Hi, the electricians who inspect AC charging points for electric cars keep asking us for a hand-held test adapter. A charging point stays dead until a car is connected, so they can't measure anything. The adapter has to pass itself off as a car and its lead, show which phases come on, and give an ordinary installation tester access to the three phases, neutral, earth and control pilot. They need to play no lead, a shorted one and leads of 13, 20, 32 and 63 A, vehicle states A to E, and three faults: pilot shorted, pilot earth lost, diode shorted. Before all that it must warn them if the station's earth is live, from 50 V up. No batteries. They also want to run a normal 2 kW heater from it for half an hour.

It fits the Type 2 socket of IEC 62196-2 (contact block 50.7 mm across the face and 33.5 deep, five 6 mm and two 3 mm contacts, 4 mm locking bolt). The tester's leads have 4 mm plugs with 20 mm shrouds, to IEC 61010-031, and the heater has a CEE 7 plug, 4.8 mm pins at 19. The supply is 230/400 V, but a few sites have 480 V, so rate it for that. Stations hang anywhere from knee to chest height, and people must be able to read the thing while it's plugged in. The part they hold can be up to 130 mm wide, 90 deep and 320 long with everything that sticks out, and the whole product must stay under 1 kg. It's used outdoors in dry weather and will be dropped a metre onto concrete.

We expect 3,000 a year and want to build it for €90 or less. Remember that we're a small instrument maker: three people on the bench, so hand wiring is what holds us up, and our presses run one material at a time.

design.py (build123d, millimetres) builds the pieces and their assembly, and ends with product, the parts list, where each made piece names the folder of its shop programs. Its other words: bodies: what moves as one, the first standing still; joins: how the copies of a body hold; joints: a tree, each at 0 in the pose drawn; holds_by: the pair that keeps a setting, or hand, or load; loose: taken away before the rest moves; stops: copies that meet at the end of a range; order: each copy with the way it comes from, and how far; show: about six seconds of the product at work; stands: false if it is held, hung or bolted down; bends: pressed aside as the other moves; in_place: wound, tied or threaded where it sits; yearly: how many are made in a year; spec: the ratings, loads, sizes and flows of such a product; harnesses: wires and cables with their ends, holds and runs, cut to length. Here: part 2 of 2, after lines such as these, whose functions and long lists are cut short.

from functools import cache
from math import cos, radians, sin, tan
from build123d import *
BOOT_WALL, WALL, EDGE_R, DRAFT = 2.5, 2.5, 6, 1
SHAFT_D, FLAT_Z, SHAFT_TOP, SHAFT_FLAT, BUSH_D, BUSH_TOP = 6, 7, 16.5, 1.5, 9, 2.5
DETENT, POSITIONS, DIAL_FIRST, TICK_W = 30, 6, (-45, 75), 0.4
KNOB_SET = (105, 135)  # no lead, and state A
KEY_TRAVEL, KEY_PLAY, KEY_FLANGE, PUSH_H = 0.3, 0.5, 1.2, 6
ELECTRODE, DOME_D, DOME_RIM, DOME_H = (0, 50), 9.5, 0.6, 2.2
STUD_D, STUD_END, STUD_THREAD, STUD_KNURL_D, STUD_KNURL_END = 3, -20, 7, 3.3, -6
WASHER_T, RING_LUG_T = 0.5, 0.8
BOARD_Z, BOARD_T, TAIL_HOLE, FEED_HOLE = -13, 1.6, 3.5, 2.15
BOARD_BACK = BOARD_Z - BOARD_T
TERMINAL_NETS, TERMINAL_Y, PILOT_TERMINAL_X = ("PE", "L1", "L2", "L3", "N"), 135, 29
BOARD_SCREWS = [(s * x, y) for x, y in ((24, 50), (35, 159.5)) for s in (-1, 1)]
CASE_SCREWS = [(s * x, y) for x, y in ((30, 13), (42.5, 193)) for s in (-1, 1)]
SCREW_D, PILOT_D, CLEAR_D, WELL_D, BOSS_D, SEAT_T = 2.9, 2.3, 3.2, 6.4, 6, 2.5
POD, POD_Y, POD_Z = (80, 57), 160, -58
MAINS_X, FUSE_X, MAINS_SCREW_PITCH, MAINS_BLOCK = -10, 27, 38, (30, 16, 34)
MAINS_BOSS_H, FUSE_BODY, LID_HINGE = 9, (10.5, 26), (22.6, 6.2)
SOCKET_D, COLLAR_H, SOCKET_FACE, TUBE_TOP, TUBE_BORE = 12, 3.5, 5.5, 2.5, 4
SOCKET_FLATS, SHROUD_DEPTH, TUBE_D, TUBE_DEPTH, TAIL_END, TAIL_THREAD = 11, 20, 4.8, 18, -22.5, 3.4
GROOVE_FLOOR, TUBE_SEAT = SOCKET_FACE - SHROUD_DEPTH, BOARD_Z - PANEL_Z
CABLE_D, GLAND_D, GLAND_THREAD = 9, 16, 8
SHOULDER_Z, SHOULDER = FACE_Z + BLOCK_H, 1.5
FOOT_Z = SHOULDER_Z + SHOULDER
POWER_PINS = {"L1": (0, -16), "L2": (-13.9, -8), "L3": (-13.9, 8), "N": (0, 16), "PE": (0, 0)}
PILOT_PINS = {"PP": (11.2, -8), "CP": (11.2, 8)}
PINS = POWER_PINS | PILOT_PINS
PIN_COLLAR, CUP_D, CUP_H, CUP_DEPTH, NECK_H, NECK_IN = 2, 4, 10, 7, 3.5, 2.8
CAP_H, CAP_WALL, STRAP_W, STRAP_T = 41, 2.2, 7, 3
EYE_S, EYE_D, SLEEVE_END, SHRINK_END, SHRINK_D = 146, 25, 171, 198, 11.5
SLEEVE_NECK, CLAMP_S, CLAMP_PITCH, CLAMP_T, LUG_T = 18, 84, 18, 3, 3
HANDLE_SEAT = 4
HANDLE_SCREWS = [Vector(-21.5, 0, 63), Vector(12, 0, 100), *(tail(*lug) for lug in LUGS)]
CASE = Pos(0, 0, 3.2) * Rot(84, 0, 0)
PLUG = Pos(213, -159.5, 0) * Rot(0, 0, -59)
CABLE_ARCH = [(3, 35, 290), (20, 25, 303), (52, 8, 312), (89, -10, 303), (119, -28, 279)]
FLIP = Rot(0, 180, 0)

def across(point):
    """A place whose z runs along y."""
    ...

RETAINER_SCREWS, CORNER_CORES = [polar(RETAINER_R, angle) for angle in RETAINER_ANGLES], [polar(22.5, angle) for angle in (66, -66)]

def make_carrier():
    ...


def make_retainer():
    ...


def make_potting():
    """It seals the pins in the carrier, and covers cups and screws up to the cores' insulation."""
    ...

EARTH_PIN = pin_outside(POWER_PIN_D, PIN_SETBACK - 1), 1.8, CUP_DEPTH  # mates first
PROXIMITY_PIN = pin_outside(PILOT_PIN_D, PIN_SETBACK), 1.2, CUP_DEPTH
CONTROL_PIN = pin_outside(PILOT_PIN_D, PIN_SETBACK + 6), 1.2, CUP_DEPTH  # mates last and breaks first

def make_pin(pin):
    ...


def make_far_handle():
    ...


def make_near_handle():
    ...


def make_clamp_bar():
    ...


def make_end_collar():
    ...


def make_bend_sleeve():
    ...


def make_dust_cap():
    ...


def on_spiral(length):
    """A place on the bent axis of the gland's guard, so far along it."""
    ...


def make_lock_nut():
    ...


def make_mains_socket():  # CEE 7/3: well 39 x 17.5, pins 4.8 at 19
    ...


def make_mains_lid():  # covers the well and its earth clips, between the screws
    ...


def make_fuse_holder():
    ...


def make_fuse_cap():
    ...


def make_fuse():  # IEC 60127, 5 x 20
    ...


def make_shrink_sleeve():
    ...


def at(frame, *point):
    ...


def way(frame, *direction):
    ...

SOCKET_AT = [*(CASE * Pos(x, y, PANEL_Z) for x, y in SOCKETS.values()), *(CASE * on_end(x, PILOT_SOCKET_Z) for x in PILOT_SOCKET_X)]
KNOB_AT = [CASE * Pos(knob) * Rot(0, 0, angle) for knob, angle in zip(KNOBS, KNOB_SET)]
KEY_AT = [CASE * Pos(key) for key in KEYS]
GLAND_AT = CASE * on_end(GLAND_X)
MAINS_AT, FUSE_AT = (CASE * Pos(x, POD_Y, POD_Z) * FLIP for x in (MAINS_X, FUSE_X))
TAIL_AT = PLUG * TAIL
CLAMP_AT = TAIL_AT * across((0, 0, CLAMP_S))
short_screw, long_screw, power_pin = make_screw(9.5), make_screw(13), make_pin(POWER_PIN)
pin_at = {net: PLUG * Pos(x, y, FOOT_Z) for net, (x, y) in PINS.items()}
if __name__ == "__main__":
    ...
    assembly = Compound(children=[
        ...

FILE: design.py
        CASE * Pos(*ELECTRODE, BOARD_BACK - WASHER_T) * FLIP * make_lock_nut(),  # Electrode nut-1
        MAINS_AT * make_mains_socket(),  # Mains socket-1
        MAINS_AT * make_mains_lid(),  # Mains lid-1
        FUSE_AT * make_fuse_holder(),  # Fuse holder-1
        FUSE_AT * make_fuse_cap(),  # Fuse cap-1
        FUSE_AT * make_fuse(),  # Fuse-1
        *[CASE * Pos(x, y, BOARD_BACK) * FLIP * short_screw for x, y in BOARD_SCREWS],  # Short screw
        *[CASE * Pos(x, y, BOARD_Z - SEAT_T) * FLIP * short_screw for x, y in CASE_SCREWS[:2]],  # Short screw
        *[MAINS_AT * place * Pos(0, 0, 1.6) * short_screw for place in GridLocations(MAINS_SCREW_PITCH, MAINS_SCREW_PITCH, 2, 2)],  # Short screw
        PLUG * make_carrier(),  # Contact carrier-1
        *[pin_at[net] * power_pin for net in ("L1", "L2", "L3", "N")],  # Power pin
        pin_at["PE"] * make_pin(EARTH_PIN),  # Earth pin-1
        pin_at["PP"] * make_pin(PROXIMITY_PIN),  # Proximity pin-1
        pin_at["CP"] * make_pin(CONTROL_PIN),  # Control pin-1
        PLUG * Pos(0, 0, FOOT_Z) * make_retainer(),  # Pin retainer-1
        *[PLUG * Pos(x, y, FOOT_Z + NECK_H + WALL) * long_screw for x, y in RETAINER_SCREWS],  # Long screw
        PLUG * Pos(0, 0, FOOT_Z) * make_potting(),  # Contact potting-1
        PLUG * make_near_handle(),  # Near handle half-1
        PLUG * make_far_handle(),  # Far handle half-1
        *[PLUG * across(point) * Pos(0, 0, HANDLE_SEAT) * long_screw for point in HANDLE_SCREWS],  # Long screw
        *[CLAMP_AT * Pos(s * CLAMP_PITCH / 2, 0, CLAMP_T) * long_screw for s in (-1, 1)],  # Long screw
        *[CASE * Pos(x, y, BOARD_Z - SEAT_T) * FLIP * long_screw for x, y in CASE_SCREWS[2:]],  # Long screw
        CLAMP_AT * make_clamp_bar(),  # Cable clamp-1
        TAIL_AT * make_end_collar(),  # End collar-1
        TAIL_AT * make_bend_sleeve(),  # Bend sleeve-1
        TAIL_AT * make_shrink_sleeve(),  # Shrink sleeve-1
        PLUG * make_dust_cap(),  # Dust cap-1
    ])


def copies(name, last, first=1):
    return [f"{name}-{k}" for k in range(first, last + 1)]


def made(folder, material, finish, **more):
    return {"folder": folder, "material": material, "finish": finish, **more}


def thread(male, d, pitch, start, end):
    return {"male": male, "d": d, "pitch": pitch, "from": [0, 0, start], "to": [0, 0, end]}


def put(names, frame, sense, travel):
    """A step of assembly along the frame's z."""
    return {"put": names, "from": way(frame, 0, 0, sense), "travel": travel}


SOCKET_COPIES = [*copies("Black socket", 3), "Green socket-1", "Blue socket-1", "Green socket-2", "Yellow socket-1"]
PIN_COPIES = dict(zip(PINS, [*copies("Power pin", 4), "Earth pin-1", "Proximity pin-1", "Control pin-1"]))
SOLDERED = [*copies("Rotary switch", 2), *copies("Push switch", 3), *copies("Phase LED", 3), "Warning LED-1"]
KNOB_NAMES, KEY_NAMES = ("PP state", "CP state"), ("CP fault", "PE fault", "diode fault")
SOCKET_THREAD = thread(True, SOCKET_D, 0.75, 0, -8)
ROTARY = "rotary switch 17 mm, 1 pole 6 ways, make before break, 30 degree detents, 0.3 A"
PUSH = "momentary push switch 8 x 8, changeover, snap action 0.3 mm, spring return 2 N, 0.1 A"
HOLDER = "panel fuse holder 5 x 20 with flats and 4.8 tabs, 10 A 250 V"
OUTLET = "panel socket CEE 7/3 with sprung lid, 16 A 250 V"
BLACK, GRAPHITE = "#1b1f22 plastic", "#26292b plastic"

CORES = {"L1": "brown", "L2": "black", "L3": "grey", "N": "blue", "PE": "green-yellow", "PP": "white", "CP": "red"}
AMPS = {net: 0.02 if net in ("PE", *PILOT_PINS) else 10 for net in CORES}  # earth carries more only during a test pulse or a fault
LEAD_Z = POD_Z + 22


def end(copy, by, frame, point, out):
    return {"on": copy, "by": by, "at": at(frame, *point), "out": way(frame, *out)}


def hold(by, frame, z, sense):
    return {"by": by, "at": at(frame, 0, 0, z), "along": way(frame, 0, 0, sense)}


def on_board(ref):
    return {"board": "Circuit board-1", "ref": ref, "out": way(CASE, 0, 1, 0) if ref[0] == "J" else way(CASE, 0, 0, -1)}


def wire(net, start, finish):
    return [net, start, finish, f"{1.5 if net in POWER_PINS else 0.5} mm2 {CORES[net]}", AMPS[net]]


def on_stud(k, out):
    """A ring lug on an end socket."""
    place = SOCKET_AT[k - 1]
    return end(f"Socket tube-{k}", "ring M3", place, (0, 0, TUBE_SEAT), out) | {"row": way(place, 0, 0, -1)}


def single(name, after, net, kind, amps, start, length, points, finish, **dress):
    """A harness of one wire inside the case."""
    return {"name": name, "after": after, "ends": {"a": start, "b": finish}, "wires": [[net, "a.1", "b.1", kind, amps]],
            "runs": [{"via": ["a", length, *(at(CASE, *point) for point in points), "b"], **dress}]}


HARNESSES = [
    {"name": "Test lead", "after": "@plug",
     "ends": {**{net: end(copy, "solder", PLUG, (*PINS[net], FOOT_Z + CUP_H), (0, 0, 1)) | {"after": copy} for net, copy in PIN_COPIES.items()},
              "plug": hold("strip", TAIL_AT, CLAMP_S - 24, 1), "case": hold("strip", GLAND_AT, -GLAND_THREAD - 2, -1),
              "mains": on_board("J1"), "pilots": on_board("J2")},
     "holds": {"clamp": hold("Cable clamp-1", TAIL_AT, CLAMP_S, 1) | {"after": "Cable clamp-1"},
               "shrink": hold("Shrink sleeve-1", TAIL_AT, SHRINK_END - 6, 1),
               "gland": hold("Cable gland-1", GLAND_AT, 12, -1)},
     "runs": [["plug", 24, "clamp", 108, "shrink", 290, *CABLE_ARCH[::-1],
               *(at(GLAND_AT * on_spiral(s), 0, 0, 0) for s in (45, 30, 15)), "gland", 22, "case"],
              ["case", 52, "mains"], {"via": ["case", 58, at(CASE, -22, 176, -24), at(CASE, -30, 160, -23), "pilots"], "cover": "sleeve"},
              *([net, round(102 + 0.4 * x), at(PLUG, 0.6 * x - 1, 0.7 * y, 78), at(PLUG, 0.4 * x - 11, 0.4 * y, 104), "plug"] for net, (x, y) in PINS.items())],
     "cables": [{"kind": "7x1.5 black cable", "d": CABLE_D, "from": "plug", "to": "case",  # five cores of 1.5 and two of 0.5
                 "cores": [[net, str(k), str(k), colour + " 0.5 mm2" * (net in PILOT_PINS), AMPS[net]] for k, (net, colour) in enumerate(CORES.items(), 1)]}],
     "wires": [*(wire(net, f"{net}.1", f"plug.{k}") for k, net in enumerate(CORES, 1)),
               *(wire(net, f"case.{k}", f"mains.{TERMINAL_NETS.index(net) + 1}") for k, net in enumerate(POWER_PINS, 1)),
               wire("PP", "case.6", "pilots.2"), wire("CP", "case.7", "pilots.1")]},
    single("Pilot socket", "Electrode nut-1", "CP", "0.5 mm2 red", 0.02, on_board("W5"), 60, [(42, 139, -23), (45.5, 150, -23), (45.5, 175, -22)],
           on_stud(7, (1, 0, 0)), cover="sleeve"),
    single("End socket earth", "Electrode nut-1", "PE", "1.5 mm2 silicone green-yellow", 0, on_board("W4"), 90,
           [(-41, 152, -24), (-44, 170, -23), (-33, 183, -26), (-15, 183, -30)], on_stud(6, (-0.9, 0.44, 0))),
    single("Fuse link", "Fuse cap-1", "L", "1.5 mm2 silicone brown", 10, end("Fuse holder-1", "solder", CASE, (FUSE_X - FUSE_BODY[0] / 2, POD_Y, POD_Z + 20), (-1, 0, 0)),
           14, [], end("Mains socket-1", "screw", CASE, (MAINS_X + MAINS_BLOCK[0] / 2, POD_Y, LEAD_Z), (1, 0, 0))),
    single("Fuse feed", "Electrode nut-1", "L1", "1.5 mm2 silicone brown", 10, on_board("W2"), 130,
           [(-29, 174, -30), (0, 175, -29), (13, 163, -27), (13, 147, -28), (20, 139, -32)],
           end("Fuse holder-1", "flag 4.8", CASE, (FUSE_X, POD_Y - FUSE_BODY[0] / 2, POD_Z + FUSE_BODY[1] - 2), (0, -1, 0))),
    single("Socket neutral", "Electrode nut-1", "N", "1.5 mm2 silicone blue", 10, on_board("W3"), 120,
           [(35, 146, -38), (28, 141, -52), (16, 139, -46), (4, 138, -37), (-12, 137, -36)],
           end("Mains socket-1", "screw", CASE, (MAINS_X - 9.5, POD_Y - MAINS_BLOCK[1] / 2, LEAD_Z), (0, -1, 0))),
    single("Socket earth", "Electrode nut-1", "PE", "1.5 mm2 silicone green-yellow", 0, on_board("W1"), 112,
           [(-35, 140, -36), (-35, 148, -46), (-34, 158, -38), (-33, 172, -38), (-26, 182, -40), (-16, 183, -37)],
           end("Mains socket-1", "screw", CASE, (MAINS_X, POD_Y + MAINS_BLOCK[1] / 2, LEAD_Z), (0, 1, 0))),
]

product = {
    "name": "EV charging point test adapter",
    "yearly": 3000,
    "pieces": {
        "Front shell": made("front_shell", "PC-ABS V0", BLACK),
        "Rear shell": made("rear_shell", "PC-ABS V0", BLACK),
        "Boot": made("boot", "rubber EPDM", "black rubber"),
        "Key foil": made("key_foil", "polyester film", "#4a4b55 plastic"),
        "Key membrane": made("key_membrane", "polyester film", "clear", flexible=True),
        "Socket foil": made("socket_foil", "polyester film", "#1a242b plastic"),
        **{f"{name} socket": made("socket_body", "PA6 V0", f"{colour} plastic", threads=[SOCKET_THREAD])
           for name, colour in (("Black", "#25282b"), ("Green", "#1c9c62"), ("Blue", "#2a8fdc"), ("Yellow", "#f0d820"))},
        "Socket collar": made("socket_collar", "PA6 V0", BLACK),
        "Socket tube": made("socket_tube", "brass C360", "gold", threads=[thread(True, STUD_D, 0.5, TAIL_END + TAIL_THREAD, TAIL_END)]),
        "Knob": made("knob", "PA6 V0", BLACK),
        "Key": made("key", "PA6 V0", BLACK),
        "Touch electrode": made("electrode", "brass C360", "nickel", threads=[thread(True, STUD_D, 0.5, STUD_END + STUD_THREAD, STUD_END)]),
        "Circuit board": made("board", "FR4", "green plastic"),
        "Contact carrier": made("carrier", "PA6-GF30 V0", BLACK),
        "Pin retainer": made("retainer", "PA6-GF30 V0", BLACK),
        "Contact potting": made("potting", "cast polyurethane", BLACK),
        **{f"{name} pin": made(f"{name.lower()}_pin", "brass C360", "silver") for name in ("Power", "Earth", "Proximity", "Control")},
        "Near handle half": made("near_handle", "PC-ABS V0", GRAPHITE),
        "Far handle half": made("far_handle", "PC-ABS V0", GRAPHITE),
        "End collar": made("end_collar", "PC-ABS V0", GRAPHITE),
        "Cable clamp": made("clamp_bar", "PA6-GF30 V0", BLACK),
        "Bend sleeve": made("bend_sleeve", "rubber EPDM", "black rubber"),
        "Dust cap": made("dust_cap", "rubber EPDM", "black rubber"),
        "Shrink sleeve": {"bought": "adhesive-lined heat-shrink tube 12/4", "material": "LDPE", "finish": GRAPHITE},  # cross-linked polyolefin
        "Cable gland": {"bought": "spiral cable gland M16 x 1.5, 5 to 10 mm", "material": "PA6", "finish": BLACK,
                        "threads": [thread(True, GLAND_D, 1.5, 0, -GLAND_THREAD)]},
        "Gland nut": {"bought": "gland locknut M16 x 1.5", "material": "PA6", "finish": BLACK, "threads": [thread(False, GLAND_D, 1.5, 0, 4)]},
        "Panel nut": {"bought": "panel nut M12 x 0.75", "material": "PA6-GF30", "finish": BLACK, "threads": [thread(False, SOCKET_D, 0.75, 0, 3)]},
        "Rotary switch": {"bought": ROTARY, "material": "PBT-GF30", "finish": "grey plastic", "grams": 5,
                          "threads": [thread(True, BUSH_D, 0.75, BUSH_TOP, -WALL)]},
        "Switch nut": {"bought": "bush nut M9 x 0.75", "material": "brass C360", "finish": "nickel", "threads": [thread(False, BUSH_D, 0.75, 0, 2)]},
        "Switch shaft": {"bought": ROTARY, "material": "PBT-GF30", "finish": BLACK},
        "Push switch": {"bought": PUSH, "material": "PBT-GF30", "finish": "grey plastic"},
        "Switch plunger": {"bought": PUSH, "material": "acetal (POM)", "finish": "white plastic"},
        "Phase LED": {"bought": "flat-top LED 4 mm high-intensity red, 100 mcd at 1 mA, on spacer", "material": "PC", "finish": "#a9b4bc plastic"},
        "Warning LED": {"bought": "flat-top LED 4 mm high-efficiency red 2 mA on spacer", "material": "PC", "finish": "#a9b4bc plastic"},
        "Mains socket": {"bought": OUTLET, "material": "PA6 V0", "finish": BLACK, "grams": 35},
        "Mains lid": {"bought": OUTLET, "material": "PA6 V0", "finish": BLACK, "grams": 5},
        "Fuse holder": {"bought": HOLDER, "material": "PBT-GF30 V0", "finish": BLACK, "threads": [SOCKET_THREAD, thread(False, 9, 1, 2, -6)]},
        "Fuse cap": {"bought": HOLDER, "material": "PBT-GF30 V0", "finish": BLACK, "threads": [thread(True, 9, 1, 2, -5)]},
        "Fuse": {"bought": "ceramic fuse 5 x 20, T 10 A 250 V", "material": "porcelain", "finish": "white", "grams": 1},
        "Wave washer": {"bought": "DIN137 M3"},
        "Electrode nut": {"bought": "ISO10511 M3"},
        "Terminal nut": {"bought": "ISO4035 M3"},
        "Short screw": {"bought": "TAPPING 2.9x9.5"},
        "Long screw": {"bought": "TAPPING 2.9x13"},
    },
    "bodies": {
        "frame": [],
        **{name: [f"Knob-{k}", f"Switch shaft-{k}"] for k, name in enumerate(KNOB_NAMES, 1)},
        **{name: [f"Key-{k}", f"Switch plunger-{k}"] for k, name in enumerate(KEY_NAMES, 1)},
        "cap": ["Dust cap-1"],
        "lid": ["Mains lid-1"],
    },
    "joins": [
        ["Key membrane-1", "Front shell-1", "glue"],
        ["Key foil-1", "Key membrane-1", "glue"],
        ["Socket foil-1", "Front shell-1", "glue"],
        ["Touch electrode-1", "Front shell-1", "press"],  # its knurled neck takes the lock nut's torque
        *(["Contact potting-1", piece, "glue"] for piece in ("Contact carrier-1", "Pin retainer-1", *PIN_COPIES.values())),  # the resin cures on them
        *([body, tube, "overmould"] for tube, body in zip(copies("Socket tube", 7), SOCKET_COPIES)),
        *([part, "Circuit board-1", "solder"] for part in SOLDERED),
        *([f"Knob-{k}", f"Switch shaft-{k}", "press"] for k in (1, 2)),
        *([f"Key-{k}", f"Switch plunger-{k}", "press"] for k in (1, 2, 3)),
        ["Boot-1", "Front shell-1", "snap"],  # stretched over both shells and kept on by its lip
        ["Bend sleeve-1", "End collar-1", "snap"],  # a rubber bead buttoned through the hole
        ["Shrink sleeve-1", "Bend sleeve-1", "press"],  # shrunk on the cable, with the rubber stretched over it
    ],
    "joints": [
        *({"name": name, "type": "hinge", "on": "frame", "moves": name, "at": at(place, 0, 0, 0), "axis": way(place, 0, 0, 1),
           "range": [first - angle, first - angle + DETENT * (POSITIONS - 1)], "holds_by": [f"Rotary switch-{k}", f"Switch shaft-{k}"]}
          for k, (name, place, first, angle) in enumerate(zip(KNOB_NAMES, KNOB_AT, DIAL_FIRST, KNOB_SET), 1)),
        *({"name": name, "type": "slide", "on": "frame", "moves": name, "at": at(place, 0, 0, 0), "axis": way(place, 0, 0, -1),
           "range": [0, KEY_TRAVEL], "holds_by": [f"Push switch-{k}", f"Switch plunger-{k}"]}
          for k, (name, place) in enumerate(zip(KEY_NAMES, KEY_AT), 1)),
        {"name": "lid", "type": "hinge", "on": "frame", "moves": "lid", "at": at(MAINS_AT, 0, *LID_HINGE), "axis": way(MAINS_AT, -1, 0, 0),
         "range": [0, 110], "holds_by": ["Mains socket-1", "Mains lid-1"]},  # a spring in the hinge shuts it
        {"name": "uncap", "type": "slide", "on": "frame", "moves": "cap", "at": at(PLUG, 0, 0, 0), "axis": [0, 0, -1], "range": [0, CAP_H],
         "loose": True, "holds_by": ["Dust cap-1", "Contact carrier-1"]},  # only the cup comes off, and then hangs by its strap
    ],
    "bends": [["Dust cap-1", "Bend sleeve-1"]],  # the strap bends, and its eye stays in the sleeve's groove
    "stops": [{"joint": name, "at": KEY_TRAVEL, "between": [f"Switch plunger-{k}", f"Push switch-{k}"]} for k, name in enumerate(KEY_NAMES, 1)],
    "order": [
        *({"group": f"socket {k}", "steps": [{"put": [f"Socket tube-{k}"]}, put([body], place, 1, 25)]}  # moulded over it
          for k, (body, place) in enumerate(zip(SOCKET_COPIES, SOCKET_AT), 1)),
        {"group": "board", "steps": [
            {"put": ["Circuit board-1"]},
            put(SOLDERED + copies("Switch shaft", 2) + copies("Switch plunger", 3), CASE, 1, 15),
            put(copies("Key", 3), CASE, 1, 10)]},
        {"group": "rear", "steps": [
            {"put": ["Rear shell-1"]},
            put(["Mains socket-1", "Mains lid-1", "Fuse holder-1"], CASE, -1, 40),
            put(copies("Short screw", 10, 7), CASE, -1, 15),
            put(["Panel nut-8"], CASE, 1, 45),
            put(["Fuse-1"], CASE, -1, 30),
            put(["Fuse cap-1"], CASE, -1, 15)]},
        {"group": "insert", "steps": [
            {"put": list(PIN_COPIES.values())},  # soldered to the cores in a jig, clear of all plastic
            put(["Pin retainer-1"], PLUG, 1, 20),
            put(["Contact carrier-1"], PLUG, -1, 40),
            put(copies("Long screw", 3), PLUG, 1, 20),
            {"put": ["Contact potting-1"], "in_place": "poured"}]},
        {"group": "entry", "steps": [
            {"put": ["End collar-1"]},
            put(["Bend sleeve-1"], TAIL_AT, 1, 40),
            put(["Shrink sleeve-1"], TAIL_AT, 1, 30)]},  # it goes in with the cable that it is shrunk on
        {"group": "plug", "steps": [
            {"put": ["Near handle half-1"]},
            put(["@insert"], CLAMP_AT, 1, 40),
            put(["@entry"], CLAMP_AT, 1, 40)]},
        {"put": ["Front shell-1"]},
        put(["Key membrane-1"], CASE, 1, 10),
        put(["Key foil-1", "Socket foil-1"], CASE, 1, 10),
        put(["Touch electrode-1"], CASE, 1, 25),
        put(copies("Socket collar", 5), CASE, 1, 10),
        *(put([f"@socket {k}"], CASE, 1, 30) for k in range(1, 6)),
        put(copies("Panel nut", 5), CASE, -1, 40),
        put(copies("Socket collar", 7, 6), GLAND_AT, 1, 10),
        put(["@socket 6"], GLAND_AT, 1, 30),
        put(["@socket 7"], GLAND_AT, 1, 30),
        put(["Cable gland-1"], GLAND_AT, 1, 15),
        {"put": ["Gland nut-1"], "path": [way(GLAND_AT, 0, 0, -7), way(CASE, 0, 0, -30)]},
        {"put": copies("Panel nut", 7, 6), "path": [way(GLAND_AT, 0, 0, -21), way(CASE, 0, 0, -30)]},
        put(["@board"], CASE, -1, 50),
        put(copies("Short screw", 4), CASE, -1, 30),
        put(copies("Switch nut", 2), CASE, 1, 20),
        put(copies("Wave washer", 6), CASE, -1, 25),
        put([*copies("Terminal nut", 5), "Electrode nut-1"], CASE, -1, 25),
        *({"put": pair, "path": [way(GLAND_AT, 0, 0, -5), way(CASE, 0, 0, -30)]} for pair in (copies("Wave washer", 8, 7), copies("Terminal nut", 7, 6))),
        put(["@plug"], PLUG, 1, 30),
        put(["Cable clamp-1"], CLAMP_AT, 1, 30),
        put(copies("Long screw", 9, 8), CLAMP_AT, 1, 30),
        put(["Far handle half-1"], CLAMP_AT, 1, 40),
        put(copies("Long screw", 7, 4), CLAMP_AT, 1, 40),
        put(["@rear"], CASE, -1, 30),
        put(copies("Short screw", 6, 5) + copies("Long screw", 11, 10), CASE, -1, 35),
        put(["Boot-1"], CASE, -1, 75),  # the plug is first drawn through the boot's end window
        put(copies("Knob", 2), CASE, 1, 20),
        put(["Dust cap-1"], PLUG, -1, 40),  # its eye goes on the bend sleeve before the cable is threaded
    ],
    "show": [
        {"move": {"PP state": -3 * DETENT}, "seconds": 1.2},
        {"move": {"CP state": DETENT}, "seconds": 0.6},
        {"move": {"CP state": 2 * DETENT}, "seconds": 0.6},
        {"light": True, "seconds": 1.2},
        {"move": {"CP fault": KEY_TRAVEL}, "seconds": 0.4},
        {"light": False, "seconds": 0.4},
        {"move": {"CP fault": 0, "PE fault": KEY_TRAVEL}, "seconds": 0.4},
        {"move": {"PE fault": 0, "diode fault": KEY_TRAVEL}, "seconds": 0.4},
        {"move": {"diode fault": 0, "CP state": 0, "PP state": 0}, "seconds": 1},
    ],
    "harnesses": HARNESSES,
    "stands": False,  # held in the hand
    "spec": {"volts": 480, "amps": 10, "hz": 50, "watts_lost": 3.5, "ip": 40, "grams": 840,  # losses: lamps 1 W, and 2.5 W in lead and fuse at 10 A
             "mates": [["Contact carrier-1", "type 2 male", at(PLUG, 0, 0, SHOULDER_Z), [0, 0, 1]],
                       ["Front shell-1", "gland hole M16", at(GLAND_AT, 0, 0, 0), way(GLAND_AT, 0, 0, 1)]]},
}
